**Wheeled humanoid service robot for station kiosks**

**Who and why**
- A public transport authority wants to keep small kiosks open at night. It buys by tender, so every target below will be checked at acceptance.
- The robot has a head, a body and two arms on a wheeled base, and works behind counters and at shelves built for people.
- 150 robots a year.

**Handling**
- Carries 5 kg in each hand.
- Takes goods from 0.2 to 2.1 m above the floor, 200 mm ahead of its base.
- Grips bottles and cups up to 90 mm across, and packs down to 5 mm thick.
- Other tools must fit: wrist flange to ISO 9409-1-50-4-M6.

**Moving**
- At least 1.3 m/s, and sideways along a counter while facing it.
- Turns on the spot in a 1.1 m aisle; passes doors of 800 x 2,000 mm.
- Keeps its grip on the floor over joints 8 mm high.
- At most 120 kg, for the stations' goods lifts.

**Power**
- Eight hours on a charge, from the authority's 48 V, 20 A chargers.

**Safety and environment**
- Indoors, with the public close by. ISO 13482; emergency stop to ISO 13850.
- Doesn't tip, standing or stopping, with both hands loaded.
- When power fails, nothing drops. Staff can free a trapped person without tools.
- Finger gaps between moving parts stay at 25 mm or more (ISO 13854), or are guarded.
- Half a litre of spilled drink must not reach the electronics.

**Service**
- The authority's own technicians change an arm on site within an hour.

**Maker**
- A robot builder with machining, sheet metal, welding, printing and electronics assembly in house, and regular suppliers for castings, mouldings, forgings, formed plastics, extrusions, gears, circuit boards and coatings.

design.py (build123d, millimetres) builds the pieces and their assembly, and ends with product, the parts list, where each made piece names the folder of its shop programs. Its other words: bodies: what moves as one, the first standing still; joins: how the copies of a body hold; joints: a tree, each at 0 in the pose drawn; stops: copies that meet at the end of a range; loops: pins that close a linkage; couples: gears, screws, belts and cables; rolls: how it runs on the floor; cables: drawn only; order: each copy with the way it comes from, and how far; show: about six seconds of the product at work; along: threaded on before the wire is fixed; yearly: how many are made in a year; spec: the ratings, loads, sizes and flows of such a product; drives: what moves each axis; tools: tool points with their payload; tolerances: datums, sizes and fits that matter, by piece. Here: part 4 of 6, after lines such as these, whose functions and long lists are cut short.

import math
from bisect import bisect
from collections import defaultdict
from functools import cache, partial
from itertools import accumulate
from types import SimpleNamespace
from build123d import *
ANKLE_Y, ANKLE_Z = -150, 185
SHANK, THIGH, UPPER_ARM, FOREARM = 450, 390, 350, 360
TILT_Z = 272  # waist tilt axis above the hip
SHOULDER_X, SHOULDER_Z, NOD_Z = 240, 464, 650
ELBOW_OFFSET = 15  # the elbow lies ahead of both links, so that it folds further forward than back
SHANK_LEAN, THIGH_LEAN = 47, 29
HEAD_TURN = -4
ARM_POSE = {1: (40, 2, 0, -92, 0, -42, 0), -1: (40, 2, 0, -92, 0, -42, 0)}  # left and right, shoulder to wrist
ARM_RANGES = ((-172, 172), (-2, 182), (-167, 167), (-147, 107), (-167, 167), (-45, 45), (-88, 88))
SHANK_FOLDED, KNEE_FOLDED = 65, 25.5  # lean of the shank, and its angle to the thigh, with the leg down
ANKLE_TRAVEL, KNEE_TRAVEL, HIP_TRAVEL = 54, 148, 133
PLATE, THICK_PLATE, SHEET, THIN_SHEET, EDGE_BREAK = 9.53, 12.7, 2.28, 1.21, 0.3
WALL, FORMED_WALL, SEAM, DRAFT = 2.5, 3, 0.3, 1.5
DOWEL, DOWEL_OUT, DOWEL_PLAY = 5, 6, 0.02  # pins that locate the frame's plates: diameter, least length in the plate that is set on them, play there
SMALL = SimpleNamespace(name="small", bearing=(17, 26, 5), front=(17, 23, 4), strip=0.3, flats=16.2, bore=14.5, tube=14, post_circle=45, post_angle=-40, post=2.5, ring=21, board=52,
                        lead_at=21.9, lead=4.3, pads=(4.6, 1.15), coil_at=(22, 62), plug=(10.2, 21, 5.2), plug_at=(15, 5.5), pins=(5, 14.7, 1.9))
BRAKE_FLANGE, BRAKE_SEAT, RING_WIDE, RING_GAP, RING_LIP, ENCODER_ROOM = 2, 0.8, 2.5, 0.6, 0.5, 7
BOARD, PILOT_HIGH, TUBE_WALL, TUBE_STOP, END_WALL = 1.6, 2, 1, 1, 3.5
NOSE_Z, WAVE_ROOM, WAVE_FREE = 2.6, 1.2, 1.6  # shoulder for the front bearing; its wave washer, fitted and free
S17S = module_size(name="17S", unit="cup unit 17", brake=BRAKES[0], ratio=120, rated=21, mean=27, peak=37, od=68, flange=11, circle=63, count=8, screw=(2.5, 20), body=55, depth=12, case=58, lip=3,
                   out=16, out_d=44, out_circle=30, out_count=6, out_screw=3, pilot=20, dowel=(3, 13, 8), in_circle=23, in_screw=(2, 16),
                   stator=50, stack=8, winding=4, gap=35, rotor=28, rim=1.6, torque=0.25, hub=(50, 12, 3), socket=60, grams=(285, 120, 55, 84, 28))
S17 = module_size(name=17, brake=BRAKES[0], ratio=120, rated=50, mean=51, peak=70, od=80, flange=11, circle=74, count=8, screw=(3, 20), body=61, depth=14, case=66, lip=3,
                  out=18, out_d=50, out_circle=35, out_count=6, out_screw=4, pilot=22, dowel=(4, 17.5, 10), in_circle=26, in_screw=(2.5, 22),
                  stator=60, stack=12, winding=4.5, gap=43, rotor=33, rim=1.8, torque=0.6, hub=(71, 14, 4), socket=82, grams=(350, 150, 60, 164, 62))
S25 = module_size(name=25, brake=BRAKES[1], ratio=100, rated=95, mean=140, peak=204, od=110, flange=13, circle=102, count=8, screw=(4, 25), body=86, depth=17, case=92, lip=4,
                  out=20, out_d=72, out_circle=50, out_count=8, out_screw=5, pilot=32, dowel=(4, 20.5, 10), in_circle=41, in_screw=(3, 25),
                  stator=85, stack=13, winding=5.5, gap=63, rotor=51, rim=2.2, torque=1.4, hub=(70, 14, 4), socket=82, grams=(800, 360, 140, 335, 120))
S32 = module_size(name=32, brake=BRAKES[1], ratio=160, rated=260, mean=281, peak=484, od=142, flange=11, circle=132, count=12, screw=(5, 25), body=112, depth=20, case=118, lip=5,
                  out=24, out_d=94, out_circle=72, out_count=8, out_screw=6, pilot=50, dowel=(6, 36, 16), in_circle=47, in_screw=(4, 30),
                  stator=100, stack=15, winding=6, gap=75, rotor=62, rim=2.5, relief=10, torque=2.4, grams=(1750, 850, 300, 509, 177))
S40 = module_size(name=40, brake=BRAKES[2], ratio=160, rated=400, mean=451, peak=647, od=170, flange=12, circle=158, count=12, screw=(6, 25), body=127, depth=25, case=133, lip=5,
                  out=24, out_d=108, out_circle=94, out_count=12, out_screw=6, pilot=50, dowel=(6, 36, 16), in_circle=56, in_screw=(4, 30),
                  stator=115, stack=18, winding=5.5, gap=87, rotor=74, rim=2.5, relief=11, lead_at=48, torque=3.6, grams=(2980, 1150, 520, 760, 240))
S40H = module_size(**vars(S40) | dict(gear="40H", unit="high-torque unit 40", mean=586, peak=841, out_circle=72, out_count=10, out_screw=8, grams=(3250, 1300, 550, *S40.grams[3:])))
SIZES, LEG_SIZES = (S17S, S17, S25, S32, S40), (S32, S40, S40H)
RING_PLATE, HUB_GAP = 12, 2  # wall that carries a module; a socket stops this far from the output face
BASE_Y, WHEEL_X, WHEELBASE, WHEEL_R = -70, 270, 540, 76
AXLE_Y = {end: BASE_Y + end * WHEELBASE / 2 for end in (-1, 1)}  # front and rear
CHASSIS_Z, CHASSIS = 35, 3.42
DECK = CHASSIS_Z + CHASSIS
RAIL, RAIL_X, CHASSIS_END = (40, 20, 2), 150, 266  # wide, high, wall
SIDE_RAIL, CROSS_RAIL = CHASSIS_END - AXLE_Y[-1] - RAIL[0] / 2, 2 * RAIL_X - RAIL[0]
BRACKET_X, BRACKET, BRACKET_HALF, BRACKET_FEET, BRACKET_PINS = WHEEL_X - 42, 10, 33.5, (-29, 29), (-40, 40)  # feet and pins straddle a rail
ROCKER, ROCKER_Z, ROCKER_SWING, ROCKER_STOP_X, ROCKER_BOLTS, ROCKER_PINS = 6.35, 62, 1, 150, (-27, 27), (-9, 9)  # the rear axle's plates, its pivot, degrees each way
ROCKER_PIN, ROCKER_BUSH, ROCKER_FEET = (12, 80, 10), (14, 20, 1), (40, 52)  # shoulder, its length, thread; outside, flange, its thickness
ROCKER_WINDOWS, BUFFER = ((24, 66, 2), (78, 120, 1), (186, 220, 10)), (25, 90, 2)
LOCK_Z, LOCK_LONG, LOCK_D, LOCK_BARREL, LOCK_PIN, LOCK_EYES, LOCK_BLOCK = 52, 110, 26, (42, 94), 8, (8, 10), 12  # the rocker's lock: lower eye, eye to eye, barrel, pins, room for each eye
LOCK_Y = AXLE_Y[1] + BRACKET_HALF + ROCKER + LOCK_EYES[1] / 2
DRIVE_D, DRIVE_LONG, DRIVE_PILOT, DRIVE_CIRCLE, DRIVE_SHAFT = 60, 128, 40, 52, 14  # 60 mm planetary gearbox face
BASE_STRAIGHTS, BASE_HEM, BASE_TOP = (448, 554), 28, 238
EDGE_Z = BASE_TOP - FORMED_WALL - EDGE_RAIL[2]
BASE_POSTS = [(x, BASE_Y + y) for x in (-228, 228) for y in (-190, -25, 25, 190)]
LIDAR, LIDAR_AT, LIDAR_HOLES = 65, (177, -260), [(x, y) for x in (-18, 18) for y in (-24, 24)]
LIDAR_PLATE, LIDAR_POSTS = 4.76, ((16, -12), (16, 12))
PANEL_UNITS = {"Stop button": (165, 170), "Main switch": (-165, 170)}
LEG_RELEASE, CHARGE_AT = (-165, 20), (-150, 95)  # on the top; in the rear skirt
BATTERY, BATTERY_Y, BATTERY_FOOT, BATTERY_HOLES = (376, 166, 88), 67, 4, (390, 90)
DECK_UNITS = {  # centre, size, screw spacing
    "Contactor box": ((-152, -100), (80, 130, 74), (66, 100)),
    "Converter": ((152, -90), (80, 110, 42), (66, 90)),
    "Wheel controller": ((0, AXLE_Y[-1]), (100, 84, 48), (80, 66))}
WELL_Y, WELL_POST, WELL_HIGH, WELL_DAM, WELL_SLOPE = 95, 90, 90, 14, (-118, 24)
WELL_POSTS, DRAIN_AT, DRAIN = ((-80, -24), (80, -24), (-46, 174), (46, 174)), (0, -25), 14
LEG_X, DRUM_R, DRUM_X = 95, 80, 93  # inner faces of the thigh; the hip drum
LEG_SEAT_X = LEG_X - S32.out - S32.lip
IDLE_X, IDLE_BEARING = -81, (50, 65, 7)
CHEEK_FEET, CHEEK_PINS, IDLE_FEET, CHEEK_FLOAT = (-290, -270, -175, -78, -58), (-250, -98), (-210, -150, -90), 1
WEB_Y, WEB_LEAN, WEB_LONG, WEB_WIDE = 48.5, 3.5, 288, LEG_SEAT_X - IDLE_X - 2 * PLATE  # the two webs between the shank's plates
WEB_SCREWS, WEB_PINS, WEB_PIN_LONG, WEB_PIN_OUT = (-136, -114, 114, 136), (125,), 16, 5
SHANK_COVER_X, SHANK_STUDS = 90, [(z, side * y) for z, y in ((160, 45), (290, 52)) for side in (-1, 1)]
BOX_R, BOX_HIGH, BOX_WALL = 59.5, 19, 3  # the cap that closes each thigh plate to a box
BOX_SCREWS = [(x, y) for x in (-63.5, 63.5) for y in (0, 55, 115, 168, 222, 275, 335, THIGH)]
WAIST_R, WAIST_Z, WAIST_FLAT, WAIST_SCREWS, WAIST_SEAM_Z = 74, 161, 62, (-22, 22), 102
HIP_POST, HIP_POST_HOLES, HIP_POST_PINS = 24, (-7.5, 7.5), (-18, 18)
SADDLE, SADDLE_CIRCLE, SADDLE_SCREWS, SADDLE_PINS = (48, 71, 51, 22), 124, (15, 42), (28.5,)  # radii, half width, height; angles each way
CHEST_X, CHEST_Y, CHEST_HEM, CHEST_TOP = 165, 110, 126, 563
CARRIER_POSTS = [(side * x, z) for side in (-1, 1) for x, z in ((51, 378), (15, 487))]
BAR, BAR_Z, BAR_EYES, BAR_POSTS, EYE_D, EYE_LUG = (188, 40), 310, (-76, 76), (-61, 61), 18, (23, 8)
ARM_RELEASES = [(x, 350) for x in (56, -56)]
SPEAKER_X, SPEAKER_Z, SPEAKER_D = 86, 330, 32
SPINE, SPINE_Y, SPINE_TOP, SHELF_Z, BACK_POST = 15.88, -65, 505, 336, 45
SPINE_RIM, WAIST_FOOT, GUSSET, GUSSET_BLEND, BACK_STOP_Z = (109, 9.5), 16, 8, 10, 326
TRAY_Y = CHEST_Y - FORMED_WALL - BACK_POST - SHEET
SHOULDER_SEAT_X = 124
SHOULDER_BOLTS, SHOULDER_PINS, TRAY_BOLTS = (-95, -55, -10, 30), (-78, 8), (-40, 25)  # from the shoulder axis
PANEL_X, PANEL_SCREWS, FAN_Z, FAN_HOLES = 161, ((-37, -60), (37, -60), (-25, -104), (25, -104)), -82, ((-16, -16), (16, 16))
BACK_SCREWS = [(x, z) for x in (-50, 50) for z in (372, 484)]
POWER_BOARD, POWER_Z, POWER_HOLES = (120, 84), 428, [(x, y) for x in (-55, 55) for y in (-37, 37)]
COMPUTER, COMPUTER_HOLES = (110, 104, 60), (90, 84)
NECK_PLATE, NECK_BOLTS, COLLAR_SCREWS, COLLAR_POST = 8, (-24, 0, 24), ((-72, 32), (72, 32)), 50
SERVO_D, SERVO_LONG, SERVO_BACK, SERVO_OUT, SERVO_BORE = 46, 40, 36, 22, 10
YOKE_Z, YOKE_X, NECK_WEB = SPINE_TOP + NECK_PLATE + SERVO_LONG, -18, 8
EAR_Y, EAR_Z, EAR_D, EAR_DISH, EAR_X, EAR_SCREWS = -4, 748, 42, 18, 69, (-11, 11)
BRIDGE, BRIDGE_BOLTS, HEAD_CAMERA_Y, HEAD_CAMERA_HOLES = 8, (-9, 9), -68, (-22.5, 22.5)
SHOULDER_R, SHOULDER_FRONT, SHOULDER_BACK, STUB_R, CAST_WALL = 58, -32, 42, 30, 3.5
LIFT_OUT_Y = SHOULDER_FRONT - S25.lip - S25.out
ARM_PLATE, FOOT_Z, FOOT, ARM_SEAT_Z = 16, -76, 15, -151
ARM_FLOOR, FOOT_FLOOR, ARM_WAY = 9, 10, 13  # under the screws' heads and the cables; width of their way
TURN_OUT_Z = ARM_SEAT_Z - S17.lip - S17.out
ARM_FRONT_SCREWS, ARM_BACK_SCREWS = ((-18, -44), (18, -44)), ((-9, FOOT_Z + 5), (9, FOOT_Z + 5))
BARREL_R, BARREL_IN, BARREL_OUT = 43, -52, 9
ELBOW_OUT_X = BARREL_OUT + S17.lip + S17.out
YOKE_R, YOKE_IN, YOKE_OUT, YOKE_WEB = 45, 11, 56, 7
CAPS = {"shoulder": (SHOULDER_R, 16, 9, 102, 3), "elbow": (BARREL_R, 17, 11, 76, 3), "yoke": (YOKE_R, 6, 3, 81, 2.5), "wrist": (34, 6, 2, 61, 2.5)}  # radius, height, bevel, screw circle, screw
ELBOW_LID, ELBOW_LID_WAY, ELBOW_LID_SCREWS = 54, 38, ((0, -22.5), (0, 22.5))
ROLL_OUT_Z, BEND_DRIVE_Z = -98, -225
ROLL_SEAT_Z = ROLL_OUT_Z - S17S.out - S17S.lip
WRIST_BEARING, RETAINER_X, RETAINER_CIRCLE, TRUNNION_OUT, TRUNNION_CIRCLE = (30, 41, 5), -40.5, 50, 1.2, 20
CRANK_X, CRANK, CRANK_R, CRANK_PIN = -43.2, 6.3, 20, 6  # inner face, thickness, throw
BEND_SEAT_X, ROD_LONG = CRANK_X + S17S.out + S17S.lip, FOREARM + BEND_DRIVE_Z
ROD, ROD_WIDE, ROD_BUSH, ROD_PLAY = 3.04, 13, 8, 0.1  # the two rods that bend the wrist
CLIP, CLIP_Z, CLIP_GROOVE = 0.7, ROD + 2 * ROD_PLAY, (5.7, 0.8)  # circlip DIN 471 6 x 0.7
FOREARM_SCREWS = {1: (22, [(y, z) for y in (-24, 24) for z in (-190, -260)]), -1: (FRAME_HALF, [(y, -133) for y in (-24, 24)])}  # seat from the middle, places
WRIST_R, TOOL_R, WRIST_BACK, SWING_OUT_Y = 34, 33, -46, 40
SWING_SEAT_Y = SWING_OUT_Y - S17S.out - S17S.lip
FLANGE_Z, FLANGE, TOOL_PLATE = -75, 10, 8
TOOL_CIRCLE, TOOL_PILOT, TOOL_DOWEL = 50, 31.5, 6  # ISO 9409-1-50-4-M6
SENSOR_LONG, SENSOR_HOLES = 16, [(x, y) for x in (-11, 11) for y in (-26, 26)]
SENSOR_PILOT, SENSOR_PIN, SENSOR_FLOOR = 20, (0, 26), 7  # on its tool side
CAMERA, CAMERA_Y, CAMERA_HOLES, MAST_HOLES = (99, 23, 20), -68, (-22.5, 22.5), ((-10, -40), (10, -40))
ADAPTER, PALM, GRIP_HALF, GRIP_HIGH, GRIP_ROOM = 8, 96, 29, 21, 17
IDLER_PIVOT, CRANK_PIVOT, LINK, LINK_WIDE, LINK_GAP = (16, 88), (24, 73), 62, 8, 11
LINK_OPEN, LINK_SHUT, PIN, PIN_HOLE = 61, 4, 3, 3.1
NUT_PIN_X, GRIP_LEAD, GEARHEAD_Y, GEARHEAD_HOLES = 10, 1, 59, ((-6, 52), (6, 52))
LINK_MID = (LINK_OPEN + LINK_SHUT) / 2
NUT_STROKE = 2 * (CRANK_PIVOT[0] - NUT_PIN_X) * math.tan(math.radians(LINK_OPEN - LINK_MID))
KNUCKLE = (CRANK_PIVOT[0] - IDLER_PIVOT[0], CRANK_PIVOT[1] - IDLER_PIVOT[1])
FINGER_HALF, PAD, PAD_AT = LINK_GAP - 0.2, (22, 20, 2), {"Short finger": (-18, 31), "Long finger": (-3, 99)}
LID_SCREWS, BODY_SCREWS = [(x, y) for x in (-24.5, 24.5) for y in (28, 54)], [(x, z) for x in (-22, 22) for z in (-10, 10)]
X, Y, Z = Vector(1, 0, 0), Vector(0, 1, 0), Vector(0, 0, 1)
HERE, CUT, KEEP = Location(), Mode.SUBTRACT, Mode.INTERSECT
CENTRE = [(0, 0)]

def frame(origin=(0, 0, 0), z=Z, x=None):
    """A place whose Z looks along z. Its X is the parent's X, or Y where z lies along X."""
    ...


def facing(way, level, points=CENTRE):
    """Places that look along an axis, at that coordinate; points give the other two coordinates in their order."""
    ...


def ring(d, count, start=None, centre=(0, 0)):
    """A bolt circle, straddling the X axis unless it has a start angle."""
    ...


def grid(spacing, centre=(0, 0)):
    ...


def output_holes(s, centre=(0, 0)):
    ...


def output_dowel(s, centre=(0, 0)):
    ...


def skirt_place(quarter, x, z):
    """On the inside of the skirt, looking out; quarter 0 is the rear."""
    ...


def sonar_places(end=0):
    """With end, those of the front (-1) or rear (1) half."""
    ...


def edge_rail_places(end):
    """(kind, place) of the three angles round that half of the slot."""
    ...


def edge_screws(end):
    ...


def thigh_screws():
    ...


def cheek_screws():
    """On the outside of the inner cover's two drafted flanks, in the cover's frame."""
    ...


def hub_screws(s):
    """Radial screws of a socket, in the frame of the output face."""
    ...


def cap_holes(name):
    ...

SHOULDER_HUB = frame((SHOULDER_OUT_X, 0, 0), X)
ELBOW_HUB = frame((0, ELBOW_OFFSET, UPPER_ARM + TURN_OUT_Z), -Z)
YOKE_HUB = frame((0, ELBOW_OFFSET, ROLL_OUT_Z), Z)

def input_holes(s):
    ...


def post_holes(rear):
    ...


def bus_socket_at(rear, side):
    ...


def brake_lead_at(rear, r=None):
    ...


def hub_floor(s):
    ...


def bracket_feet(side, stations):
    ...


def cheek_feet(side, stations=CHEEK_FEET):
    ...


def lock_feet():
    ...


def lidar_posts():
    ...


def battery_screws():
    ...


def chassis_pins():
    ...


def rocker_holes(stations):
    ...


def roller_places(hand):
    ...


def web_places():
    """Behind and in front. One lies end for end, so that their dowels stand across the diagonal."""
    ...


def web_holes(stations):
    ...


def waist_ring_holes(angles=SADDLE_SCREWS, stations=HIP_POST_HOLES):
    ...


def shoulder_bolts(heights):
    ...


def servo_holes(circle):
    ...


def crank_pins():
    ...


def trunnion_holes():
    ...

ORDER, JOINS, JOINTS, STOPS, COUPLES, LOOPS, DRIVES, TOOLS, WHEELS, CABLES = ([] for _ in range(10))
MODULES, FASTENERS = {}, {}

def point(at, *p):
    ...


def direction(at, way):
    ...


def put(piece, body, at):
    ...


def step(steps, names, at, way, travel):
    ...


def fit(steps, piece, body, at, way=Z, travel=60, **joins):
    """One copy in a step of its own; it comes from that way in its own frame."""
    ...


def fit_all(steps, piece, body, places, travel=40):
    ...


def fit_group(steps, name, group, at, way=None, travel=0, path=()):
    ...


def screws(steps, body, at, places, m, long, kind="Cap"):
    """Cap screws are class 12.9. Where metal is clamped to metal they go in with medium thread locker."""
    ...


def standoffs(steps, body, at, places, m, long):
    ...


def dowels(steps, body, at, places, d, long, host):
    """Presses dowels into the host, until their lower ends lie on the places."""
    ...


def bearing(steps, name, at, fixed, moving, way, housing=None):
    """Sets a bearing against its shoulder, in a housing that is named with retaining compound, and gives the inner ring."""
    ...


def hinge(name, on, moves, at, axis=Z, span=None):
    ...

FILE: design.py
def joint_module(steps, joint, s, link, way, seat_at, fixed, moving, speed, clock=0):
    """Builds a module aside and screws it into the wall whose face, on that link, lies at seat_at; clock turns its plugs toward the bus."""
    at, rotor, rear, n = link * frame(seat_at, way) * Pos(0, 0, s.lip) * Rot(Z=clock), joint + " rotor", s.rear, s.name
    build, cam, motor, driver, output = [], [], [], [], at * Rot(Z=MODULE_TURN.get(joint, 0) - clock)
    gear = [put(f"Reducer housing {s.gear}", fixed, at), put(f"Reducer output {s.gear}", moving, output), put(f"Wave generator {s.gear}", rotor, at)]
    step(build, gear[:2], at, Z, 60)
    fit(build, f"Wave washer {rear.name}", moving, at * Pos(0, 0, NOSE_Z + rear.front[2] + WAVE_ROOM / 2), -Z, 40)
    step(cam, gear[2:], at, Z, 60)
    JOINS.append([bearing(cam, f"Front bearing {rear.name}", at * Pos(0, 0, NOSE_Z), moving, rotor, Z), gear[2], "press"])
    fit_group(build, joint + " wave generator", cam, at, -Z, 40)
    if s not in LEG_SIZES:
        dowels(build, moving, output, facing(Z, s.out - s.dowel[2] / 2, output_dowel(s)), s.dowel[0], s.dowel[2], gear[1])
    shaft = fit(build, f"Rotor shaft {n}", rotor, at, -Z, 20)
    screws(build, rotor, at, facing(-Z, s.stack_z, input_holes(s)), *s.in_screw)
    magnets = fit(build, f"Rotor {n}", rotor, at, -Z, 70, glue=shaft)
    housing = fit(motor, f"Motor housing {n}", fixed, at)
    JOINS.append([bearing(motor, f"Rotor bearing {rear.name}", at * Pos(0, 0, s.back_z + 1), fixed, rotor, Z, housing), shaft, "glue"])
    fit(motor, f"Lead bush {rear.name}", fixed, at * Pos(0, -s.lead_at, s.back_z), -Z, 12, press=housing)
    stator = fit(motor, f"Stator {n}", fixed, at, Z, 70, glue=housing)
    fit_group(build, joint + " motor", motor, at, -Z, 90)
    brake = [put(f"Brake {s.brake.name}", fixed, at * Pos(0, 0, s.back_z)), put(f"Brake disc {s.brake.name}", rotor, at * Pos(0, 0, s.back_z))]
    step(build, brake, at, -Z, 30)
    standoffs(build, fixed, at, facing(-Z, s.back_z - BRAKE_FLANGE, post_holes(rear)), rear.post, s.brake.long + ENCODER_ROOM - BRAKE_FLANGE)
    fit(build, f"Motor encoder ring {rear.name}", rotor, at * Pos(0, 0, s.ring_z), -Z, 20, glue=shaft)
    centre = fit(build, f"Centre tube {n}", moving, at, -Z, 120, glue=gear[1])
    fit(build, f"Output encoder ring {rear.name}", moving, at * Pos(0, 0, s.tube_z), -Z, 20, glue=centre)
    face = at * Pos(0, 0, s.board_z) * Rot(Y=180)
    board = fit(driver, f"Driver board {rear.name}", fixed, face)
    for side in (1, -1):
        fit(driver, f"Bus connector {rear.name}", fixed, face * Pos(*bus_socket_at(rear, side), BOARD), Z, 10, solder=board)
    fit(driver, "Encoder head", fixed, at * Pos(rear.ring / 2 + 0.5, 0, s.board_z), Z, 10, solder=board)
    fit_group(build, joint + " driver", driver, at, -Z, 20)
    screws(build, fixed, at, facing(-Z, s.board_z - BOARD, post_holes(rear)), rear.post, 8)
    fit_group(steps, joint + " module", build, at, Z, 100)
    screws(steps, fixed, at, facing(Z, s.flange, ring(s.circle, s.count)), *s.screw)
    hinge(rotor, fixed, rotor, at)
    COUPLES.append({"follows": rotor, "drive": joint, "ratio": -s.ratio, "between": [gear[2], gear[1]], "unit": True})
    DRIVES.append({"joint": joint, "by": [stator, magnets], "rated": s.rated, "peak": s.peak, "speed": speed, "brake": True})
    MODULES[joint] = SimpleNamespace(s=s, at=at, fixed=fixed, moving=moving)


def output_screws(steps, body, s, link, way, level, long, centre=(0, 0)):
    screws(steps, body, link, facing(way, level, output_holes(s, centre)), s.out_screw, long)


def fit_hub(steps, s, body, at):
    fit(steps, f"Hub {s.name}", body, at, Z, 30)
    output_screws(steps, body, s, at, Z, hub_floor(s), 12 if s is S17S else 16)


def neck_servo(steps, joint, at, fixed, moving, wall, angle=0):
    servo = [put("Neck servo", fixed, at), put("Neck servo output", moving, at * Rot(Z=angle))]
    step(steps, servo, at, Z, 50)
    screws(steps, fixed, at, facing(-Z, -wall, servo_holes(SERVO_BACK)), 3, 12)
    DRIVES.append({"joint": joint, "by": servo, "rated": 3.5, "peak": 8.3, "speed": 90, "brake": True})


# ---------------------------------------------------------------- frames of the links
ANKLE_AT = Pos(0, ANKLE_Y, ANKLE_Z)
SHANK_AT = ANKLE_AT * Rot(X=-SHANK_LEAN)
THIGH_AT = SHANK_AT * Pos(0, 0, SHANK) * Rot(X=SHANK_LEAN + THIGH_LEAN)
TRUNK_AT = THIGH_AT * Pos(0, 0, THIGH) * Rot(X=-THIGH_LEAN)
FRONT_AT = TRUNK_AT * Rot(Z=180)
HEAD_AT = TRUNK_AT * Rot(Z=HEAD_TURN)
SIDES = {1: "left", -1: "right"}


def arm_frames(side):
    """Pieces that both arms share stand half a turn about the link on the right arm."""
    swing, lift, twist, elbow, roll, bend, wave = ARM_POSE[side]
    a = SimpleNamespace(side=side, name=SIDES[side], flip=Rot(Z=90 - 90 * side), steps=[])
    a.shoulder = TRUNK_AT * Pos(side * SHOULDER_X, 0, SHOULDER_Z) * Rot(X=swing)
    a.housing = a.shoulder * Rot(Y=90 - 90 * side)
    a.upper = a.shoulder * Rot(Y=-side * lift)
    a.elbow = a.upper * Rot(Z=side * twist) * Pos(0, -ELBOW_OFFSET, -UPPER_ARM)
    a.yoke = a.elbow * Rot(X=elbow)
    a.fore = a.yoke * Pos(0, ELBOW_OFFSET) * Rot(Z=side * roll)
    a.wrist = a.fore * Pos(0, 0, -FOREARM) * Rot(X=bend)
    a.hand = a.wrist * Rot(Y=-side * wave)
    a.grip = a.hand * Pos(0, 0, FLANGE_Z - SENSOR_LONG) * Rot(X=-90) * Rot(Y=90 + 90 * side)
    return a


ARMS = [arm_frames(side) for side in SIDES]
ARM_JOINTS = ("shoulder swing", "shoulder lift", "upper arm turn", "elbow", "forearm turn", "wrist bend", "wrist swing")
MODULE_TURN = {"ankle": SHANK_LEAN, "knee": SHANK_LEAN + THIGH_LEAN, "hip": THIGH_LEAN}  # each output against its housing
for side, name in SIDES.items():
    MODULE_TURN.update({f"{name} {joint}": sense * angle for joint, sense, angle in zip(ARM_JOINTS, (side, side, -side, side, -side, -side, -side), ARM_POSE[side])})


# ---------------------------------------------------------------- base
def wheel_unit(side, end):
    """Bracket, drive and wheel. The rollers on the floor lie across the base's diagonals, so that each wheel turns the robot on a lever of 382."""
    name, unit, hand = f"{'front' if end < 0 else 'rear'} {SIDES[side]} wheel", [], -side * end
    bracket, body = ("Wheel bracket", "base") if end < 0 else ("Rocker end", "rocker")
    at = frame((side * BRACKET_X, AXLE_Y[end], WHEEL_R), X * side, Y * side)
    wheel = at * Pos(0, 0, WHEEL_X - BRACKET_X)
    fit(unit, bracket, body, at)
    motor = [put("Wheel motor", body, at), put("Wheel shaft", name, at)]
    step(unit, motor, at, -Z, 60)
    screws(unit, body, at, facing(Z, 4.5, ring(DRIVE_CIRCLE, 4)), 5, 12)
    rollers = [put("Wheel roller", name, wheel * p) for p in roller_places(hand)]  # each also spins freely on its own axle
    step(unit, [put(f"Wheel hub {SIDES[hand]} hand", name, wheel), *rollers], at, Z, 50)
    screws(unit, name, wheel, facing(Z, 10), 5, 16)
    hinge(name, body, name, Pos(wheel.position), X)
    DRIVES.append({"joint": name, "by": motor, "rated": 9.5, "peak": 28, "speed": 1150, "brake": True})
    WHEELS.append([name, *rollers])
    return name + " unit", unit


def lay_chassis():
    chassis = fit(ORDER, "Chassis", "base", Pos(0, 0, CHASSIS_Z))
    under = Pos(0, 0, CHASSIS_Z - RAIL[1] / 2)
    rails = [fit(ORDER, "Chassis rail", "base", under * Pos(side * RAIL_X, CHASSIS_END - SIDE_RAIL / 2), -Z, weld=chassis) for side in SIDES]
    for end, piece in ((-1, "Axle rail"), (1, "Cross rail")):
        across = fit(ORDER, piece, "base", under * Pos(0, AXLE_Y[end]) * Rot(Z=90), -Z, weld=chassis)
        JOINS.extend([across, rail, "weld"] for rail in rails)
    dowels(ORDER, "base", HERE, facing(Z, CHASSIS_Z, chassis_pins()), DOWEL, 10, chassis)
    for side in SIDES:
        fit_group(ORDER, *wheel_unit(side, -1), HERE, Z, 100)
        screws(ORDER, "base", HERE, facing(-Z, CHASSIS_Z, bracket_feet(side, BRACKET_FEET)), 5, 12)
    lay_rocker(chassis)
    lay_rocker_lock()


def lay_rocker(chassis):
    """The rear axle swings while the robot travels, so that all four wheels bear over a step of 9. For work it is locked."""
    pivot, group, plates = Pos(0, AXLE_Y[1], ROCKER_Z), [], []
    hinge("rocker", "base", "rocker", pivot, Y, (-ROCKER_SWING, ROCKER_SWING))
    for half in (180, 0):
        at, cheek = pivot * Rot(Z=half) * Pos(0, BRACKET_HALF), []
        plates.append(fit(cheek, "Rocker plate" if half else "Rocker horn plate", "rocker", at))
        fit(cheek, "Rocker bush", "rocker", at * frame(z=-Y), Z, 15, press=plates[-1])
        dowels(cheek, "rocker", at, facing(-Y, 12 - DOWEL_OUT, rocker_holes(ROCKER_PINS)), DOWEL, 12, plates[-1])
        fit_group(group, f"rocker cheek {len(plates)}", cheek, at, Y, 30)
        if half:
            for side in SIDES:
                fit_group(group, *wheel_unit(side, 1), HERE, Y, 100)
            fit(group, "Rocker block", "base", pivot, Y, 40)
        screws(group, "rocker", at, facing(Y, ROCKER, rocker_holes(ROCKER_BOLTS)), 5, 16)
    fit(group, "Rocker pin", "base", pivot * frame(Y * (-ROCKER_PIN[1] / 2), -Y), Z, 110)
    fit(group, "Nut M10", "base", pivot * frame(Y * (ROCKER_PIN[1] / 2), Y), Z, 25)
    for side in SIDES:
        buffer = fit(ORDER, "Rocker buffer", "base", Pos(side * (ROCKER_STOP_X - BUFFER[0] / 2), AXLE_Y[1], DECK), glue=chassis)
        STOPS.append({"joint": "rocker", "at": side * ROCKER_SWING, "between": [plates[0], buffer]})
    fit_group(ORDER, "rocker", group, HERE, Z, 100)
    screws(ORDER, "base", HERE, facing(-Z, CHASSIS_Z, grid(ROCKER_FEET, (0, AXLE_Y[1]))), 6, 16)


def lay_rocker_lock():
    """Locked, the strut makes the robot stand on all four wheels."""
    at, foot = Pos(RAIL_X, LOCK_Y, LOCK_Z), []
    step(ORDER, [put("Lock barrel", "lock barrel", at), put("Lock rod", "lock rod", at)], at, Y, 40)
    fit(ORDER, "Lock screw", "rocker", at * frame((0, LOCK_EYES[1] / 2, LOCK_LONG), Y), Z, 25)
    block = fit(foot, "Lock block", "base", at * Pos(0, LOCK_EYES[0] / 2, DECK - LOCK_Z))
    dowels(foot, "base", at, facing(-Y, LOCK_EYES[0] / 2 + LOCK_BLOCK), LOCK_PIN, 20, block)
    fit_group(ORDER, "lock foot", foot, at, Y, 30)
    screws(ORDER, "base", HERE, facing(-Z, CHASSIS_Z, lock_feet()), 5, 12)
    hinge("lock barrel", "rocker", "lock barrel", at * Pos(0, 0, LOCK_LONG), Y)
    JOINTS.append({"name": "lock rod", "type": "slide", "on": "lock barrel", "moves": "lock rod", "at": point(at, 0, 0, LOCK_BARREL[0]), "axis": direction(at, Z)})
    LOOPS.append({"between": ["lock rod", "base"], "at": point(at), "axis": direction(at, Y)})


def lay_power():
    for name, (centre, size, spacing) in DECK_UNITS.items():
        fit(ORDER, name, "base", Pos(*centre, DECK), Z, 130)
        screws(ORDER, "base", HERE, facing(-Z, CHASSIS_Z, grid(spacing, centre)), 4, 10)
    fit(ORDER, "Battery", "base", Pos(0, BATTERY_Y, DECK), Z, 130)
    screws(ORDER, "base", HERE, facing(Z, DECK + BATTERY_FOOT, battery_screws()), 4, 10)
    standoffs(ORDER, "base", HERE, facing(Z, DECK, WELL_POSTS), 4, WELL_POST)
    well, floor = fit(ORDER, "Leg well", "base", Pos(0, WELL_Y, DECK + WELL_POST) * Rot(Y=180), -Z), DECK + WELL_POST + FORMED_WALL
    screws(ORDER, "base", HERE, facing(Z, floor, WELL_POSTS), 4, 8, "Button")
    fit(ORDER, "Drain hose", "base", Pos(*DRAIN_AT, floor), Z, 110, press=well)
    fit_all(ORDER, "Base post", "base", facing(Z, DECK, BASE_POSTS), 120)
    stand, top = [], Pos(*LIDAR_AT, BASE_TOP - FORMED_WALL)
    fit(stand, "Lidar plate", "base", top)
    fit_all(stand, "Base post", "base", [top * p for p in facing(-Z, 0, LIDAR_POSTS)])
    screws(stand, "base", top, facing(Z, LIDAR_PLATE, LIDAR_POSTS), 5, 12, "Sunk")
    fit(stand, "Lidar", "base", top * Pos(0, 0, LIDAR_PLATE))
    screws(stand, "base", top, facing(-Z, 0, LIDAR_HOLES), 3, 10)
    fit_group(ORDER, "lidar stand", stand, HERE, Z, 120)
    screws(ORDER, "base", HERE, facing(-Z, CHASSIS_Z, BASE_POSTS + lidar_posts()), 5, 12)


def lay_base_cover():
    """The rear half slides on; the front half slides on high, and is lowered over the lidar."""
    for end, half in ((-1, "front"), (1, "rear")):
        group = []
        cover = fit(group, "Base shell " + half, "base", HERE)
        rails = [fit(group, "Edge rail " + kind, "base", at, -Z, 30) for kind, at in edge_rail_places(end)]
        screws(group, "base", HERE, facing(Z, BASE_TOP, edge_screws(end)), 4, 10, "Button")
        fit_all(group, "Nut M4", "base", facing(-Z, EDGE_Z, edge_screws(end)), 12)
        edge = fit(group, "Slot edge " + half, "base", HERE, Z, 20)
        JOINS.extend([edge, rail, "glue"] for rail in rails)
        for at in sonar_places(end):
            fit(group, "Sonar", "base", at, Z, 25, glue=cover)
        if end > 0:
            for name, centre in PANEL_UNITS.items():
                fit_panel_unit(group, name, "base", Pos(*centre, BASE_TOP))
            fit_panel_unit(group, "Release button", "base", Pos(*LEG_RELEASE, BASE_TOP), "Button nut")
            inlet = skirt_place(0, *CHARGE_AT) * Pos(0, 0, FORMED_WALL)
            fit(group, "Charge cap", "base", inlet, Z, 20, press=fit_panel_unit(group, "Charge socket", "base", inlet))
        fit_group(ORDER, half + " base cover", group, HERE, path=[Z * 70] * (end < 0) + [Y * 360 * end])
        screws(ORDER, "base", HERE, facing(Z, BASE_TOP, [p for p in BASE_POSTS if (p[1] - BASE_Y) * end > 0]), 5, 12, "Button")


def fit_panel_unit(steps, piece, body, at, nut="Panel nut"):
    unit = fit(steps, piece, body, at)
    fit(steps, nut, body, at * Pos(0, 0, -FORMED_WALL), -Z)
    return unit


# ---------------------------------------------------------------- leg
def idle_side(steps, link, z, fixed, moving, housing, angle):
    inner = bearing(steps, "Leg bearing", link * frame((IDLE_X + PLATE, 0, z), -X), fixed, moving, -Z, housing)
    axle = fit(steps, "Stub axle", moving, link * Pos(0, 0, z) * Rot(X=angle) * frame((-LEG_X, 0, 0), -X), Z, 30, press=inner)
    fit(steps, "Circlip", moving, link * frame((IDLE_X + PLATE, 0, z), X), Z, 40, snap=axle)  # spread by a tool and let into its groove


def fit_pinned(steps, piece, body, at, way, s, centres):
    """A plate takes its dowels on the bench, and is then slipped onto the outputs."""
    bench, (d, _, long) = [], s.dowel
    plate = fit(bench, piece, body, at, -way)
    dowels(bench, body, at, facing(-way, long / 2, [output_dowel(s, centre)[0] for centre in centres]), d, long, plate)
    fit_group(steps, "pinned " + piece.lower(), bench, at, way, 30)


def lay_shank():
    group, link = [], SHANK_AT
    feet, studs = web_holes(WEB_SCREWS), [(y, z) for z, y in SHANK_STUDS]
    fit(group, "Shank drive plate", "shank", link * Pos(LEG_SEAT_X - PLATE, 0))
    for name, at in zip(("rear", "front"), web_places()):
        bench = []
        web = fit(bench, "Shank web", "shank", link * at)
        for side in SIDES:
            dowels(bench, "shank", link * at, facing(X * side, side * (WEB_WIDE / 2 + WEB_PIN_OUT - WEB_PIN_LONG), [(y, 0) for y in WEB_PINS]), DOWEL, WEB_PIN_LONG, web)
        fit_group(group, name + " shank web", bench, link, -X, 40)
    screws(group, "shank", link, facing(X, LEG_SEAT_X, feet), 6, 20)
    plate = fit(group, "Shank idle plate", "shank", link * Pos(IDLE_X, 0), -X)
    screws(group, "shank", link, facing(-X, IDLE_X, feet), 6, 20)
    for joint, s, z, other in (("ankle", S40H, 0, "base"), ("knee", S40, SHANK, "thigh")):
        idle_side(group, link, z, "shank", other, plate, MODULE_TURN[joint])
        joint_module(group, joint, s, link, X, (LEG_SEAT_X, 0, z), "shank", other, 60)
    standoffs(group, "shank", link, facing(X, LEG_SEAT_X, studs), 4, SHANK_COVER_X - LEG_SEAT_X)
    standoffs(group, "shank", link, facing(-X, IDLE_X, studs), 4, SHANK_COVER_X + IDLE_X)
    for half in (0, 180):
        at, cover = link * Rot(Z=half), []
        band = fit(cover, "Shank cover", "shank", at)
        for side in SIDES:
            fit(cover, "Shank cover side", "shank", at * Pos(side * SHANK_COVER_X - THIN_SHEET * (side < 0), 0), X * side, 20, weld=band)
        fit_group(group, f"shank cover {1 + half // 180}", cover, at, Y, 100)
    for side in SIDES:
        screws(group, "shank", link, facing(X * side, side * (SHANK_COVER_X + THIN_SHEET), studs), 4, 8, "Button")
    fit_pinned(group, "Ankle cheek", "base", ANKLE_AT * Pos(LEG_X, 0), X, S40H, CENTRE)
    output_screws(group, "base", S40H, ANKLE_AT, X, LEG_X + THICK_PLATE, 25)
    fit(group, "Ankle idle cheek", "base", ANKLE_AT * Pos(-LEG_X - THICK_PLATE, 0), -X, 30)
    output_screws(group, "base", S32, ANKLE_AT, -X, -LEG_X - THICK_PLATE, 20)
    fit_group(ORDER, "shank", group, HERE, Z, 200)
    screws(ORDER, "base", HERE, facing(-Z, CHASSIS_Z, cheek_feet(1) + cheek_feet(-1, IDLE_FEET)), 6, 16)
    raised = SHANK_FOLDED - SHANK_LEAN
    hinge("ankle", "base", "shank", ANKLE_AT, X, (-raised, ANKLE_TRAVEL - raised))


def lay_thigh_and_hip():
    group, link = [], TRUNK_AT
    top = fit(group, "Waist ring", "hip", link * Pos(0, 0, WAIST_Z))
    dowels(group, "hip", link, facing(-Z, WAIST_Z - RING_PLATE - DOWEL_OUT + 16, waist_ring_holes(SADDLE_PINS, HIP_POST_PINS)), DOWEL, 16, top)
    fit(group, "Hip drive cheek", "hip", link, -Z)
    cheek = fit(group, "Hip idle cheek", "hip", link * Pos(-LEG_SEAT_X, 0), -Z)
    screws(group, "hip", link, facing(Z, WAIST_Z - 6.2, waist_ring_holes()), 6, 20)
    idle_side(group, link, 0, "hip", "thigh", cheek, THIGH_LEAN)
    joint_module(group, "hip", S32, link, X, (LEG_SEAT_X, 0, 0), "hip", "thigh", 60)
    joint_module(group, "waist turn", S25, link, Z, (0, 0, WAIST_Z), "hip", "waist", 90)
    for side in SIDES:
        at, cover = THIGH_AT * frame((side * LEG_X, 0, 0), X * side, Y * side), []
        if side > 0:
            fit_pinned(ORDER, "Thigh plate", "thigh", at, Z, S40, [(0, 0), (0, THIGH)])
        else:
            fit(ORDER, "Thigh plate", "thigh", at)
        output_screws(ORDER, "thigh", S40 if side > 0 else S32, at, Z, PLATE, 20)
        if side > 0:
            fit_group(ORDER, "hip", group, link, -X, 40)
        output_screws(ORDER, "thigh", S32, at, Z, PLATE, 20, (0, THIGH))
        fit(ORDER, "Thigh box", "thigh", at)
        screws(ORDER, "thigh", at, facing(Z, PLATE + BOX_HIGH, BOX_SCREWS), 4, 25)
        skin_copy = fit(cover, "Thigh cover", "thigh", at)
        for x, y in thigh_screws():
            fit(cover, "Cover lug", "thigh", at * Pos(x, y, PLATE) * Rot(Z=180 * (x < 0)), -Z, 40, glue=skin_copy)
        fit_group(ORDER, SIDES[side] + " thigh cover", cover, at, Z, 40)
        screws(ORDER, "thigh", at, facing(Z, PLATE + 4, thigh_screws()), 4, 12)
    bent = 180 - SHANK_LEAN - THIGH_LEAN - KNEE_FOLDED
    upright = bent - SHANK_FOLDED + SHANK_LEAN
    hinge("knee", "shank", "thigh", THIGH_AT, -X, (-bent, KNEE_TRAVEL - bent))
    hinge("hip", "thigh", "hip", link, X, (-upright, HIP_TRAVEL - upright))
    for half in (0, 180):
        fit(ORDER, "Hip cover", "hip", link * Rot(Z=half), Y, 100)
        screws(ORDER, "hip", link * Rot(Z=half), facing(Y, WAIST_FLAT + WALL, [(x, WAIST_Z - RING_PLATE / 2) for x in WAIST_SCREWS]), 3, 8, "Button")


# ---------------------------------------------------------------- trunk and head
def lay_trunk():
    link, top, box, neck = TRUNK_AT, WAIST_Z + S25.lip + S25.out, [], []
    fit(ORDER, "Waist bracket", "waist", link * Pos(0, 0, top))
    output_screws(ORDER, "waist", S25, link, Z, top + WAIST_FOOT, 25)
    joint_module(ORDER, "waist tilt", S25, link, -Y, (0, SPINE_Y + S25.out + S25.lip, TILT_Z), "waist", "trunk", 30)
    hinge("waist turn", "hip", "waist", link, Z, (-91, 91))
    hinge("waist tilt", "waist", "trunk", link * Pos(0, 0, TILT_Z), Y, (-9, 9))
    spine = fit(box, "Spine", "trunk", link * Pos(0, SPINE_Y))
    dowels(box, "trunk", link, facing(Y, SPINE_Y + DOWEL_OUT - 12, shoulder_bolts(SHOULDER_PINS)), DOWEL, 12, spine)
    for side, name in SIDES.items():
        fit(box, f"{name.title()} shoulder plate", "trunk", link * Pos(side * SHOULDER_SEAT_X, 0, SHOULDER_Z), Y)
        fit(box, "Speaker", "trunk", link * frame((side * SPEAKER_X, SPINE_Y - SPINE, SPEAKER_Z), -Y), Z, 20, glue=spine)
    screws(box, "trunk", link, facing(-Y, SPINE_Y - SPINE_RIM[1], shoulder_bolts(SHOULDER_BOLTS)), 5, 20)
    fit_group(ORDER, "trunk frame", box, link, -Y, 150)
    output_screws(ORDER, "trunk", S25, link, -Y, SPINE_Y - SPINE, 25, (0, TILT_Z))
    fit(neck, "Neck plate", "trunk", link * Pos(0, 0, SPINE_TOP))
    neck_servo(neck, "neck turn", link * Pos(0, 0, SPINE_TOP + NECK_PLATE), "trunk", "neck", NECK_PLATE, HEAD_TURN)
    standoffs(neck, "trunk", link, facing(Z, SPINE_TOP + NECK_PLATE, COLLAR_SCREWS), 3, COLLAR_POST)
    fit_group(ORDER, "neck base", neck, link, Z, 40)
    screws(ORDER, "trunk", link, facing(Z, SPINE_TOP + 3.5, [(x, SPINE_Y - SPINE / 2) for x in NECK_BOLTS]), 4, 12)
    for side, name in SIDES.items():
        plate, way = link * Pos(side * SHOULDER_SEAT_X, 0, SHOULDER_Z), X * side
        fit(ORDER, "Fan", "trunk", plate * frame((0, 0, FAN_Z), way))
        screws(ORDER, "trunk", plate, facing(way, side * 10, [(y, FAN_Z + z) for y, z in FAN_HOLES]), 3, 16)
    for side, name in SIDES.items():
        plate, way = link * Pos(side * SHOULDER_SEAT_X, 0, SHOULDER_Z), X * side
        joint_module(ORDER, name + " shoulder swing", S25, plate, way, (0, 0, 0), "trunk", name + " shoulder", 120, clock=90 + 90 * side)
        reach = PANEL_X - SHOULDER_SEAT_X
        standoffs(ORDER, "trunk", plate, facing(way, 0, PANEL_SCREWS), 3, reach)
        fit(ORDER, "Side panel", "trunk", plate * frame(way * reach, way, Y * side))
        screws(ORDER, "trunk", plate, facing(way, side * (reach + SHEET), PANEL_SCREWS), 3, 8, "Button")


def lay_chest():
    link, front, rear, bar, tray = TRUNK_AT, [], [], [], []
    host = fit(bar, "Camera bar", "trunk", FRONT_AT)
    for at in facing(Y, 111.5, [(x, BAR_Z) for x in BAR_EYES]):
        fit(bar, "Chest camera", "trunk", FRONT_AT * at, Z, 30, glue=host)
    for at in facing(-Y, SPINE - SPINE_Y, [(x, BAR_Z) for x in BAR_POSTS]):
        fit(bar, "Insert", "trunk", FRONT_AT * at, Z, 10, press=host)  # knurled and set in hot
    fit_group(ORDER, "camera bar", bar, link, -Y, 40)
    cover = fit(front, "Chest front", "trunk", FRONT_AT)
    carrier = fit(front, "Screen carrier", "trunk", FRONT_AT, -Y, 120, glue=cover)
    for at in facing(-Y, SPINE - SPINE_Y, CARRIER_POSTS):
        fit(front, "Insert", "trunk", FRONT_AT * at, Z, 10, press=carrier)  # knurled and set in hot
    fit(front, "Screen", "trunk", FRONT_AT, Y, 20, glue=carrier)  # double-sided tape that peels off for service
    holder = fit(front, "Microphone holder", "trunk", FRONT_AT, -Y, 120, glue=cover)
    fit(front, "Microphone array", "trunk", FRONT_AT, -Y, 120, glue=holder)
    fit_group(ORDER, "chest front", front, link, -Y, 130)
    screws(ORDER, "trunk", link, facing(Y, SPINE_Y, CARRIER_POSTS + [(x, BAR_Z) for x in BAR_POSTS]), 3, 20)
    back, board = TRAY_Y + SHEET, [(x, POWER_Z + z) for x, z in POWER_HOLES]
    sheet = fit(tray, "Electronics tray", "trunk", link)
    fit(tray, "Tray grommet", "trunk", link, Y, 10, glue=sheet)
    for m, long, points in ((3, 8, board), (4, BACK_POST, BACK_SCREWS)):
        standoffs(tray, "trunk", link, facing(Y, back, points), m, long)
        fit_all(tray, f"Nut M{m}", "trunk", [link * p for p in facing(-Y, TRAY_Y, points)], 12)
    fit(tray, "Power board", "trunk", link * frame((0, back + 8, POWER_Z), Y, -X))
    screws(tray, "trunk", link, facing(Y, back + 8 + BOARD, board), 3, 6)
    fit(tray, "Computer", "trunk", link * Pos(0, 0, SHELF_Z), -Y, 120)
    screws(tray, "trunk", link, facing(-Z, SHELF_Z - SHEET, grid(COMPUTER_HOLES)), 4, 8, "Button")
    fit_group(ORDER, "electronics", tray, link, Y, 130)
    screws(ORDER, "trunk", link, facing(Y, back, shoulder_bolts(TRAY_BOLTS)), 4, 8, "Button")
    fit(rear, "Chest back", "trunk", link)
    fit_panel_unit(rear, "Stop button", "trunk", link * frame((0, CHEST_Y, BACK_STOP_Z), Y))
    for at in facing(Y, CHEST_Y, ARM_RELEASES):
        fit_panel_unit(rear, "Release button", "trunk", link * at, "Button nut")
    fit_group(ORDER, "chest back", rear, link, Y, 130)
    screws(ORDER, "trunk", link, facing(Y, CHEST_Y, BACK_SCREWS), 4, 8, "Button")

def lay_head():
    link, out, eye = HEAD_AT, YOKE_X + SERVO_LONG, []
    yoke = fit(ORDER, "Neck yoke", "neck", link * Pos(0, 0, YOKE_Z))
    fit(ORDER, "Neck grommet", "neck", link * Pos(0, 0, YOKE_Z + NECK_WEB), Z, 12, press=yoke)
    fit(ORDER, "Nod grommet", "neck", link * frame((YOKE_X - NECK_WEB, 0, NOD_Z), -X), Z, 12, press=yoke)
    screws(ORDER, "neck", link, facing(Z, YOKE_Z + NECK_WEB, servo_holes(SERVO_OUT)), 3, 12)
    neck_servo(ORDER, "neck nod", link * frame((YOKE_X, 0, NOD_Z), X), "neck", "head", NECK_WEB)
    upright = fit(ORDER, "Head upright", "head", link * Pos(out, 0, NOD_Z), X, 20)
    fit(ORDER, "Neck grommet", "head", link * frame((out + NECK_WEB, 0, NOD_Z), X), Z, 12, press=upright)
    screws(ORDER, "head", link * Pos(0, 0, NOD_Z), facing(X, out + NECK_WEB, servo_holes(SERVO_OUT)), 3, 12)
    hinge("neck turn", "trunk", "neck", link * Pos(0, 0, YOKE_Z), Z, (-87 - HEAD_TURN, 87 - HEAD_TURN))
    hinge("neck nod", "neck", "head", link * Pos(0, 0, NOD_Z), X, (-12, 28))
    fit(ORDER, "Collar", "trunk", TRUNK_AT * Pos(0, 0, CHEST_TOP), Z, 200)
    screws(ORDER, "trunk", TRUNK_AT, facing(Z, CHEST_TOP + 3, COLLAR_SCREWS), 3, 8, "Button")
    fit(eye, "Head bridge", "head", link * Pos(0, 0, EAR_Z))
    fit(eye, "Head camera", "head", link * frame((0, HEAD_CAMERA_Y, EAR_Z - BRIDGE / 2), -Z, -X))
    screws(eye, "head", link, facing(Z, EAR_Z + BRIDGE / 2, [(x, HEAD_CAMERA_Y) for x in HEAD_CAMERA_HOLES]), 3, 12)
    fit_group(ORDER, "head frame", eye, link, Z, 30)
    screws(ORDER, "head", link, facing(Z, EAR_Z + BRIDGE / 2, [(out + NECK_WEB / 2, y) for y in BRIDGE_BOLTS]), 3, 16)
    halves = []
    for side, name in SIDES.items():
        halves.append(fit(ORDER, f"{name.title()} head shell", "head", link, X * side, 100))
        screws(ORDER, "head", link, facing(X * side, side * (EAR_X + WALL), [(EAR_Y + y, EAR_Z) for y in EAR_SCREWS]), 3, 8, "Button")
        fit(ORDER, "Ear cap", "head", link * frame((side * (EAR_X + WALL), EAR_Y, EAR_Z), X * side), Z, 20, glue=halves[-1])  # double-sided tape that peels off for service
    visor = fit(ORDER, "Visor", "head", link, -Y, 100)
    JOINS.extend([visor, half, "glue"] for half in halves)  # double-sided tape that peels off for service
    fit(ORDER, "Camera window", "head", link, -Y, 30, glue=visor)


# ---------------------------------------------------------------- arms
def lay_upper_arm(a):
    name, side, sleeve_group = a.name, a.side, []
    shoulder, upper, elbow, yoke = (f"{name} {link}" for link in ("shoulder", "upper arm", "elbow housing", "yoke"))
    fit(a.steps, "Shoulder housing", shoulder, a.housing)
    joint_module(a.steps, name + " shoulder lift", S25, a.shoulder, -Y, (0, SHOULDER_FRONT, 0), shoulder, upper, 120)
    fit_cap(a.steps, "Shoulder cap", "shoulder", shoulder, a.housing * frame((0, SHOULDER_BACK, 0), Y, -X))
    fit(sleeve_group, "Arm bracket", upper, a.upper)
    fit(sleeve_group, "Arm tube", upper, a.upper, -Z, 20)
    screws(sleeve_group, upper, a.upper, facing(Z, FOOT_Z + FOOT_FLOOR, ring(S17.circle, S17.count)), 3, 16)
    joint_module(sleeve_group, name + " upper arm turn", S17, a.upper, -Z, (0, 0, ARM_SEAT_Z), upper, elbow, 180)
    fit_group(a.steps, upper, sleeve_group, a.upper, -Y, 120)
    output_screws(a.steps, upper, S25, a.upper, -Y, LIFT_OUT_Y - ARM_FLOOR, 16)
    fit_hub(a.steps, S17, elbow, a.elbow * ELBOW_HUB)
    fit(a.steps, f"{name.title()} elbow housing", elbow, a.elbow, -Z, 30)
    screws(a.steps, elbow, a.elbow * ELBOW_HUB, hub_screws(S17), 4, 12, "Sunk")
    joint_module(a.steps, name + " elbow", S17, a.elbow, X * side, (side * BARREL_OUT, 0, 0), elbow, yoke, 180, clock=90 + 90 * side)
    cap, high = a.elbow * frame((side * BARREL_IN, 0, 0), -X * side, Y * side), CAPS["elbow"][1]
    fit_cap(a.steps, "Elbow cap", "elbow", elbow, cap)
    fit(a.steps, "Elbow lid", elbow, cap * Pos(0, 0, high - SHEET), Z, 10)
    screws(a.steps, elbow, cap, facing(Z, high, ELBOW_LID_SCREWS), 3, 6, "Sunk")
    fit(a.steps, f"{name.title()} forearm yoke", yoke, a.yoke, X * side, 40)
    output_screws(a.steps, yoke, S17, a.yoke, X * side, side * (ELBOW_OUT_X + YOKE_WEB), 12)
    fit_cap(a.steps, "Yoke cap", "yoke", yoke, a.yoke * frame((side * YOKE_OUT, 0, 0), X * side, Y * side))


def fit_cap(steps, piece, kind, body, at):
    fit(steps, piece, body, at, Z, 20)
    screws(steps, body, at, facing(Z, 3, cap_holes(kind)), CAPS[kind][4], 8)


def lay_wrist_bend(a, group, tub):
    """The module lies across the forearm. Two equal cranks and two rods, one pushing and one pulling, make the wrist follow its output."""
    name, side = a.name, a.side
    fore, wrist, crank, bend = (f"{name} {link}" for link in ("forearm", "wrist", "wrist crank", "wrist bend"))
    link, turned = a.fore * a.flip, Rot(Z=MODULE_TURN[bend])
    joint_module(group, bend, S17S, link, -X, (BEND_SEAT_X, 0, BEND_DRIVE_Z), fore, crank, 180)
    COUPLES[-1]["drive"] = crank
    cheek = link * frame((RETAINER_X, 0, -FOREARM), -X)
    inner = bearing(group, "Wrist bearing", cheek * Pos(0, 0, -WRIST_BEARING[2]), fore, wrist, Z, tub)
    fit(group, "Wrist retainer", fore, cheek, Z, 20)
    screws(group, fore, cheek, facing(Z, SHEET, ring(RETAINER_CIRCLE, 6, 0)), 3, 8, "Sunk")
    body = fit(group, f"{name.title()} wrist body", wrist, a.wrist, X * side, 30, glue=inner)
    for at in facing(Z, TRUNNION_OUT - 5, ring(TRUNNION_CIRCLE, 2, 0)):
        fit(group, "Diamond pin", wrist, cheek * turned * at * Rot(Z=90), Z, 16, press=body)
    driver, driven = (link * frame((CRANK_X, 0, z), -X) * turned for z in (BEND_DRIVE_Z, -FOREARM))
    pins = {}
    for piece, carrier, at in (("Drive crank", crank, driver), ("Wrist crank", wrist, driven)):  # each takes its pins on the bench
        bench = []
        web = fit(bench, piece, carrier, at)
        pins |= {(carrier, p): fit(bench, "Crank pin", carrier, at * Pos(*p, CRANK), Z, 15, press=web) for p in crank_pins()}
        fit_group(group, f"{name} pinned {piece.lower()}", bench, at, Z, 20)
    output_screws(group, crank, S17S, driver, Z, 3, 8)
    screws(group, wrist, driven, facing(Z, CRANK - 4.2, trunnion_holes()), 4, 12)
    hinge(crank, fore, crank, driver, -Z * side)
    for which, pin in zip(("first", "second"), crank_pins()):
        rod, parts = f"{name} {which} wrist rod", []
        eyes = [at * Pos(*pin, CRANK) * turned.inverse() for at in (driver, driven)]
        bar = fit(parts, "Wrist rod", rod, eyes[0] * Pos(0, 0, ROD_PLAY))
        for eye in eyes:
            fit(parts, "Rod bush", rod, eye * Pos(0, 0, ROD_PLAY), Z, 10, press=bar)
        fit_group(group, rod, parts, driver, Z, 20)
        for eye, carrier in zip(eyes, (crank, wrist)):
            fit(group, "Rod circlip", carrier, eye * Pos(0, 0, CLIP_Z), Z, 10, snap=pins[carrier, pin])
        hinge(rod, wrist, rod, eyes[1])
        LOOPS.append({"between": [rod, crank], "at": point(eyes[0]), "axis": direction(driver, Z)})


def lay_forearm(a):
    name, side, group = a.name, a.side, []
    yoke, fore, wrist, hand = (f"{name} {link}" for link in ("yoke", "forearm", "wrist", "hand"))
    tub = fit(group, "Forearm frame", fore, a.fore * a.flip)
    joint_module(group, name + " forearm turn", S17S, a.fore, Z, (0, 0, ROLL_SEAT_Z), fore, yoke, 180)
    fit_hub(group, S17S, yoke, a.yoke * YOKE_HUB)
    lay_wrist_bend(a, group, tub)
    joint_module(group, name + " wrist swing", S17S, a.wrist, Y, (0, SWING_SEAT_Y, 0), wrist, hand, 180)
    fit_cap(group, "Wrist cap", "wrist", wrist, a.wrist * frame((0, WRIST_BACK, 0), -Y, -X))
    fit_group(a.steps, fore, group, a.fore, -Z, 30)
    screws(a.steps, yoke, a.yoke * YOKE_HUB, hub_screws(S17S), 3, 10, "Sunk")
    links = ["trunk", *(f"{name} {link}" for link in ("shoulder", "upper arm", "elbow housing")), yoke, fore, wrist, hand]
    places = ((a.shoulder, X), (a.shoulder, -Y * side), (a.upper * Pos(0, 0, TURN_OUT_Z), Z * side), (a.elbow, X), (a.fore * Pos(0, 0, ROLL_OUT_Z), Z * side), (a.wrist, X), (a.wrist, -Y * side))
    for k, (joint, (at, axis), span, angle) in enumerate(zip(ARM_JOINTS, places, ARM_RANGES, ARM_POSE[side])):
        hinge(f"{name} {joint}", links[k], links[k + 1], at, axis, [end - angle for end in span])


def lay_arm_covers(a):
    upper, fore, front = a.name + " upper arm", a.name + " forearm", a.upper * Rot(Z=180)
    cover = fit(a.steps, "Upper arm front", upper, front, Y, 90)
    screws(a.steps, upper, front, facing(Y, ARM_PLATE - LIFT_OUT_Y + WALL, ARM_FRONT_SCREWS), 3, 8, "Button")
    fit(a.steps, "Shoulder lid", upper, front, Y, 20, glue=cover)  # double-sided tape that peels off for service
    fit(a.steps, "Upper arm back", upper, a.upper, Y, 60)
    screws(a.steps, upper, a.upper, facing(Y, S17.od / 2 + 2 + WALL, ARM_BACK_SCREWS), 3, 8, "Button")
    for out, piece in ((1, "Forearm outer cover"), (-1, "Forearm inner cover")):
        at, (level, points) = a.fore * Rot(Z=-90 * a.side * out), FOREARM_SCREWS[out]
        fit(a.steps, piece, fore, at, Y, 60)
        screws(a.steps, fore, at, facing(Y, level + WALL, points), 3, 8, "Button")
        for place in cheek_screws() * (out < 0):
            screws(a.steps, fore, at, [place], 3, 8, "Button")


def lay_gripper(a):
    name, at, hand, group, tool = a.name, a.grip, a.name + " hand", [], []
    grip, spindle, drive = name + " grip", name + " grip screw", []
    nut_y, kind = CRANK_PIVOT[1] + NUT_STROKE / 2, "Long finger" if a.side > 0 else "Short finger"
    case = fit(group, "Gripper body", hand, at)
    fit(group, "Gripper grommet", hand, at * frame((GRIP_HALF, 40, 0), X), Z, 15, press=case)
    motor = [put("Gripper motor", hand, at), put("Lead screw", spindle, at * frame((0, GEARHEAD_Y, 0), Y))]
    step(drive, motor, at, Z, 40)
    nut = fit(drive, "Gripper nut", grip, at * Pos(0, nut_y), Y, 20)
    for side in SIDES:
        fit(drive, "Dowel 3x32", grip, at * Pos(side * NUT_PIN_X, nut_y, -16), Z, 40, press=nut)
    fit_group(group, name + " gripper drive", drive, at, Z, 50)
    screws(group, hand, at, facing(-Z, -GRIP_HIGH, GEARHEAD_HOLES), 3, 10, "Button")
    JOINTS.append({"name": grip, "type": "slide", "on": hand, "moves": grip, "at": point(at, 0, nut_y, 0), "axis": direction(at, -Y), "range": [0, round(NUT_STROKE, 1)]})
    hinge(spindle, hand, spindle, at * Pos(0, GEARHEAD_Y), Y)
    COUPLES.append({"follows": spindle, "drive": grip, "ratio": 360 / GRIP_LEAD, "between": [motor[1], nut]})
    DRIVES.append({"joint": grip, "by": motor, "rated": 450, "peak": 900, "speed": 15})  # the motor turns the self-locking screw; rated at its nut
    pins = []
    for side, jaw in ((1, "first"), (-1, "second")):
        half, linkage = at * Rot(Y=90 - 90 * side), []
        crank, idler, tip = (f"{name} {jaw} {link}" for link in ("crank", "idler", "finger"))
        crank_at, idler_at = (half * Pos(*p) * Rot(Z=-LINK_OPEN) for p in (CRANK_PIVOT, IDLER_PIVOT))
        tip_at = idler_at * Pos(0, LINK) * Rot(Z=LINK_OPEN)
        blade = fit(linkage, kind, tip, tip_at)
        fit(linkage, "Finger pad", tip, tip_at * frame((*PAD_AT[kind], 0), -X), Z, 10, glue=blade)
        fit(linkage, "Finger crank", crank, crank_at, -Y, 30)
        fit(linkage, "Finger idler", idler, idler_at, -X, 30)
        for p in ((0, 0), KNUCKLE):
            fit(linkage, "Dowel 3x32", tip, tip_at * Pos(*p, -16), Z, 40, press=blade)
        fit_group(group, tip, linkage, crank_at * Rot(Z=LINK_MID), X, 50)
        pins += [half * Pos(*p, -20) for p in (CRANK_PIVOT, IDLER_PIVOT)]
        hinge(crank, hand, crank, crank_at)
        hinge(idler, hand, idler, idler_at)
        hinge(tip, crank, tip, tip_at * Pos(*KNUCKLE))
        LOOPS.append({"between": [crank, grip], "type": "slot", "at": point(half, NUT_PIN_X, nut_y, 0), "axis": direction(half, Z), "along": direction(crank_at * Rot(Z=LINK_MID), X)})
        LOOPS.append({"between": [idler, tip], "at": point(tip_at), "axis": direction(half, Z)})
    for pin in pins:
        fit(group, "Dowel 3x40", hand, pin, Z, 45, press=case)
    fit(group, "Gripper lid", hand, at, Z, 20)
    screws(group, hand, at, facing(Z, GRIP_HIGH, LID_SCREWS), 3, 10, "Button")
    adapter = at * frame(z=Y)
    flange = fit(group, "Gripper adapter", hand, adapter, -Z, 20)
    fit(group, "Diamond pin", hand, adapter * frame((*SENSOR_PIN, 5), -Z), Z, 16, press=flange)
    screws(group, hand, adapter, facing(-Z, 3.5, BODY_SCREWS), 3, 10)
    back = FLANGE_Z + FLANGE
    bracket = fit(tool, "Tool bracket", hand, a.hand)
    fit(tool, "Wrist grommet", hand, a.hand * frame((0, SWING_OUT_Y + TOOL_PLATE, 0), Y), Z, 12, press=bracket)
    fit(tool, "Force sensor", hand, a.hand * Pos(0, 0, FLANGE_Z), -Z, 20)
    screws(tool, hand, a.hand, facing(-Z, FLANGE_Z - SENSOR_FLOOR, ring(TOOL_CIRCLE, 4)), 6, 16)
    fit(tool, "Camera mast", hand, a.hand * Pos(0, 0, back), Z, 20)
    screws(tool, hand, a.hand, facing(Z, back + SHEET, MAST_HOLES), 3, 8, "Button")
    camera = a.hand * frame((0, CAMERA_Y, back), -Z, -X)
    step(tool, [put(piece, hand, camera) for piece in ("Wrist camera", "Wrist camera glass", "Camera plug")], camera, Z, 30)
    screws(tool, hand, a.hand, facing(Z, back + SHEET, [(x, CAMERA_Y) for x in CAMERA_HOLES]), 3, 6)
    fit_group(a.steps, name + " tool flange", tool, a.hand, path=[Y * 6, -Z * 80])
    output_screws(a.steps, hand, S17S, a.hand, Y, SWING_OUT_Y + 4.5, 10)
    fit_group(a.steps, name + " gripper", group, at, Y, 30)
    screws(a.steps, hand, adapter, facing(Z, 3.5, SENSOR_HOLES), 4, 10)
    reach = IDLER_PIVOT[1] + LINK * math.cos(math.radians(LINK_OPEN)) + PAD_AT[kind][1]
    TOOLS.append({"on": case, "at": point(at, 0, reach, 0), "payload_kg": 5})


def lay_arm(a):
    """Built on the bench, then pushed onto the hub of the swing module."""
    for lay in (lay_upper_arm, lay_forearm, lay_arm_covers, lay_gripper):
        lay(a)
    fit_hub(ORDER, S25, a.name + " shoulder", a.housing * SHOULDER_HUB)
    fit_group(ORDER, a.name + " arm", a.steps, a.housing, X, 150)
    screws(ORDER, a.name + " shoulder", a.housing * SHOULDER_HUB, hub_screws(S25), 4, 12, "Sunk")


lay_chassis()
lay_power()
lay_shank()
lay_thigh_and_hip()
lay_trunk()
for arm in ARMS:
    lay_arm(arm)
lay_chest()
lay_head()
lay_base_cover()


def run(body, at, *points, side=1):
    return [(body, Vector(point(at, side * x, y, z))) for x, y, z in points]


def bus_out(joint, k, loop=0):
    """From one of the two plugs that chain a driver to its neighbours, flat over the board; a loop leads along the rim to the other side, at that height."""
    m = MODULES[joint]
    rear, face = m.s.rear, m.s.board_z - BOARD
    (x, y), (_, long, high), rim = bus_socket_at(rear, k), rear.plug, 3 - rear.board / 2
    return run(m.fixed, m.at, (x, y - long / 2, face - high / 2), (x * (0.75 if rear is SMALL else 1), rim, face - high / 2 - 3), *[(-0.6 * x, rim, face - loop)] * bool(loop))


def bus_in(joint, k, loop=0):
    return bus_out(joint, k, loop)[::-1]


def cable(d, *runs):
    """Lays a cable along corners, each rounded to a radius of 3.6 diameters."""
    bodies, corners = zip(*sum(runs, []))
    ways, spans = zip(*(((b - a).normalized(), (b - a).length) for a, b in zip(corners, corners[1:])))
    turns = [0, *(math.tan(math.radians(a.get_angle(b)) / 2) + 1e-9 for a, b in zip(ways, ways[1:])), 0]
    through = [(bodies[0], corners[0], ways[0])]
    for k in range(1, len(ways)):
        reach = turns[k] * min(3.6 * d, *(spans[i] / (turns[i] + turns[i + 1]) for i in (k - 1, k)))
        through += [(bodies[k], corners[k] - ways[k - 1] * reach, ways[k - 1]), (bodies[k], corners[k] + ways[k] * reach, ways[k])]
    through.append((bodies[-1], corners[-1], ways[-1]))
    through = through[:1] + [b for a, b in zip(through, through[1:]) if (b[1] - a[1]).length > 0.5]
    CABLES.append({"d": d, "finish": "black rubber", "through": [[body, [round(v, 2) for v in p], [round(v, 3) for v in way]] for body, p, way in through]})


def wire_modules():
    for m in MODULES.values():
        s, rear = m.s, m.s.rear
        inward = [(0, -s.lead_at, s.back_z - 7.5), (0, -rear.lead_at, s.board_z + 6)] * (s.lead_at > rear.lead_at)
        cable(rear.lead - 1, run(m.fixed, m.at, (0, -s.lead_at, s.stack_z - s.winding), *inward, (0, -rear.lead_at, s.board_z)))
        cable(1.6, run(m.fixed, m.at, (*brake_lead_at(rear, s.brake.d / 2 - 2), s.back_z - s.brake.long), (*brake_lead_at(rear), s.board_z), side=-1))
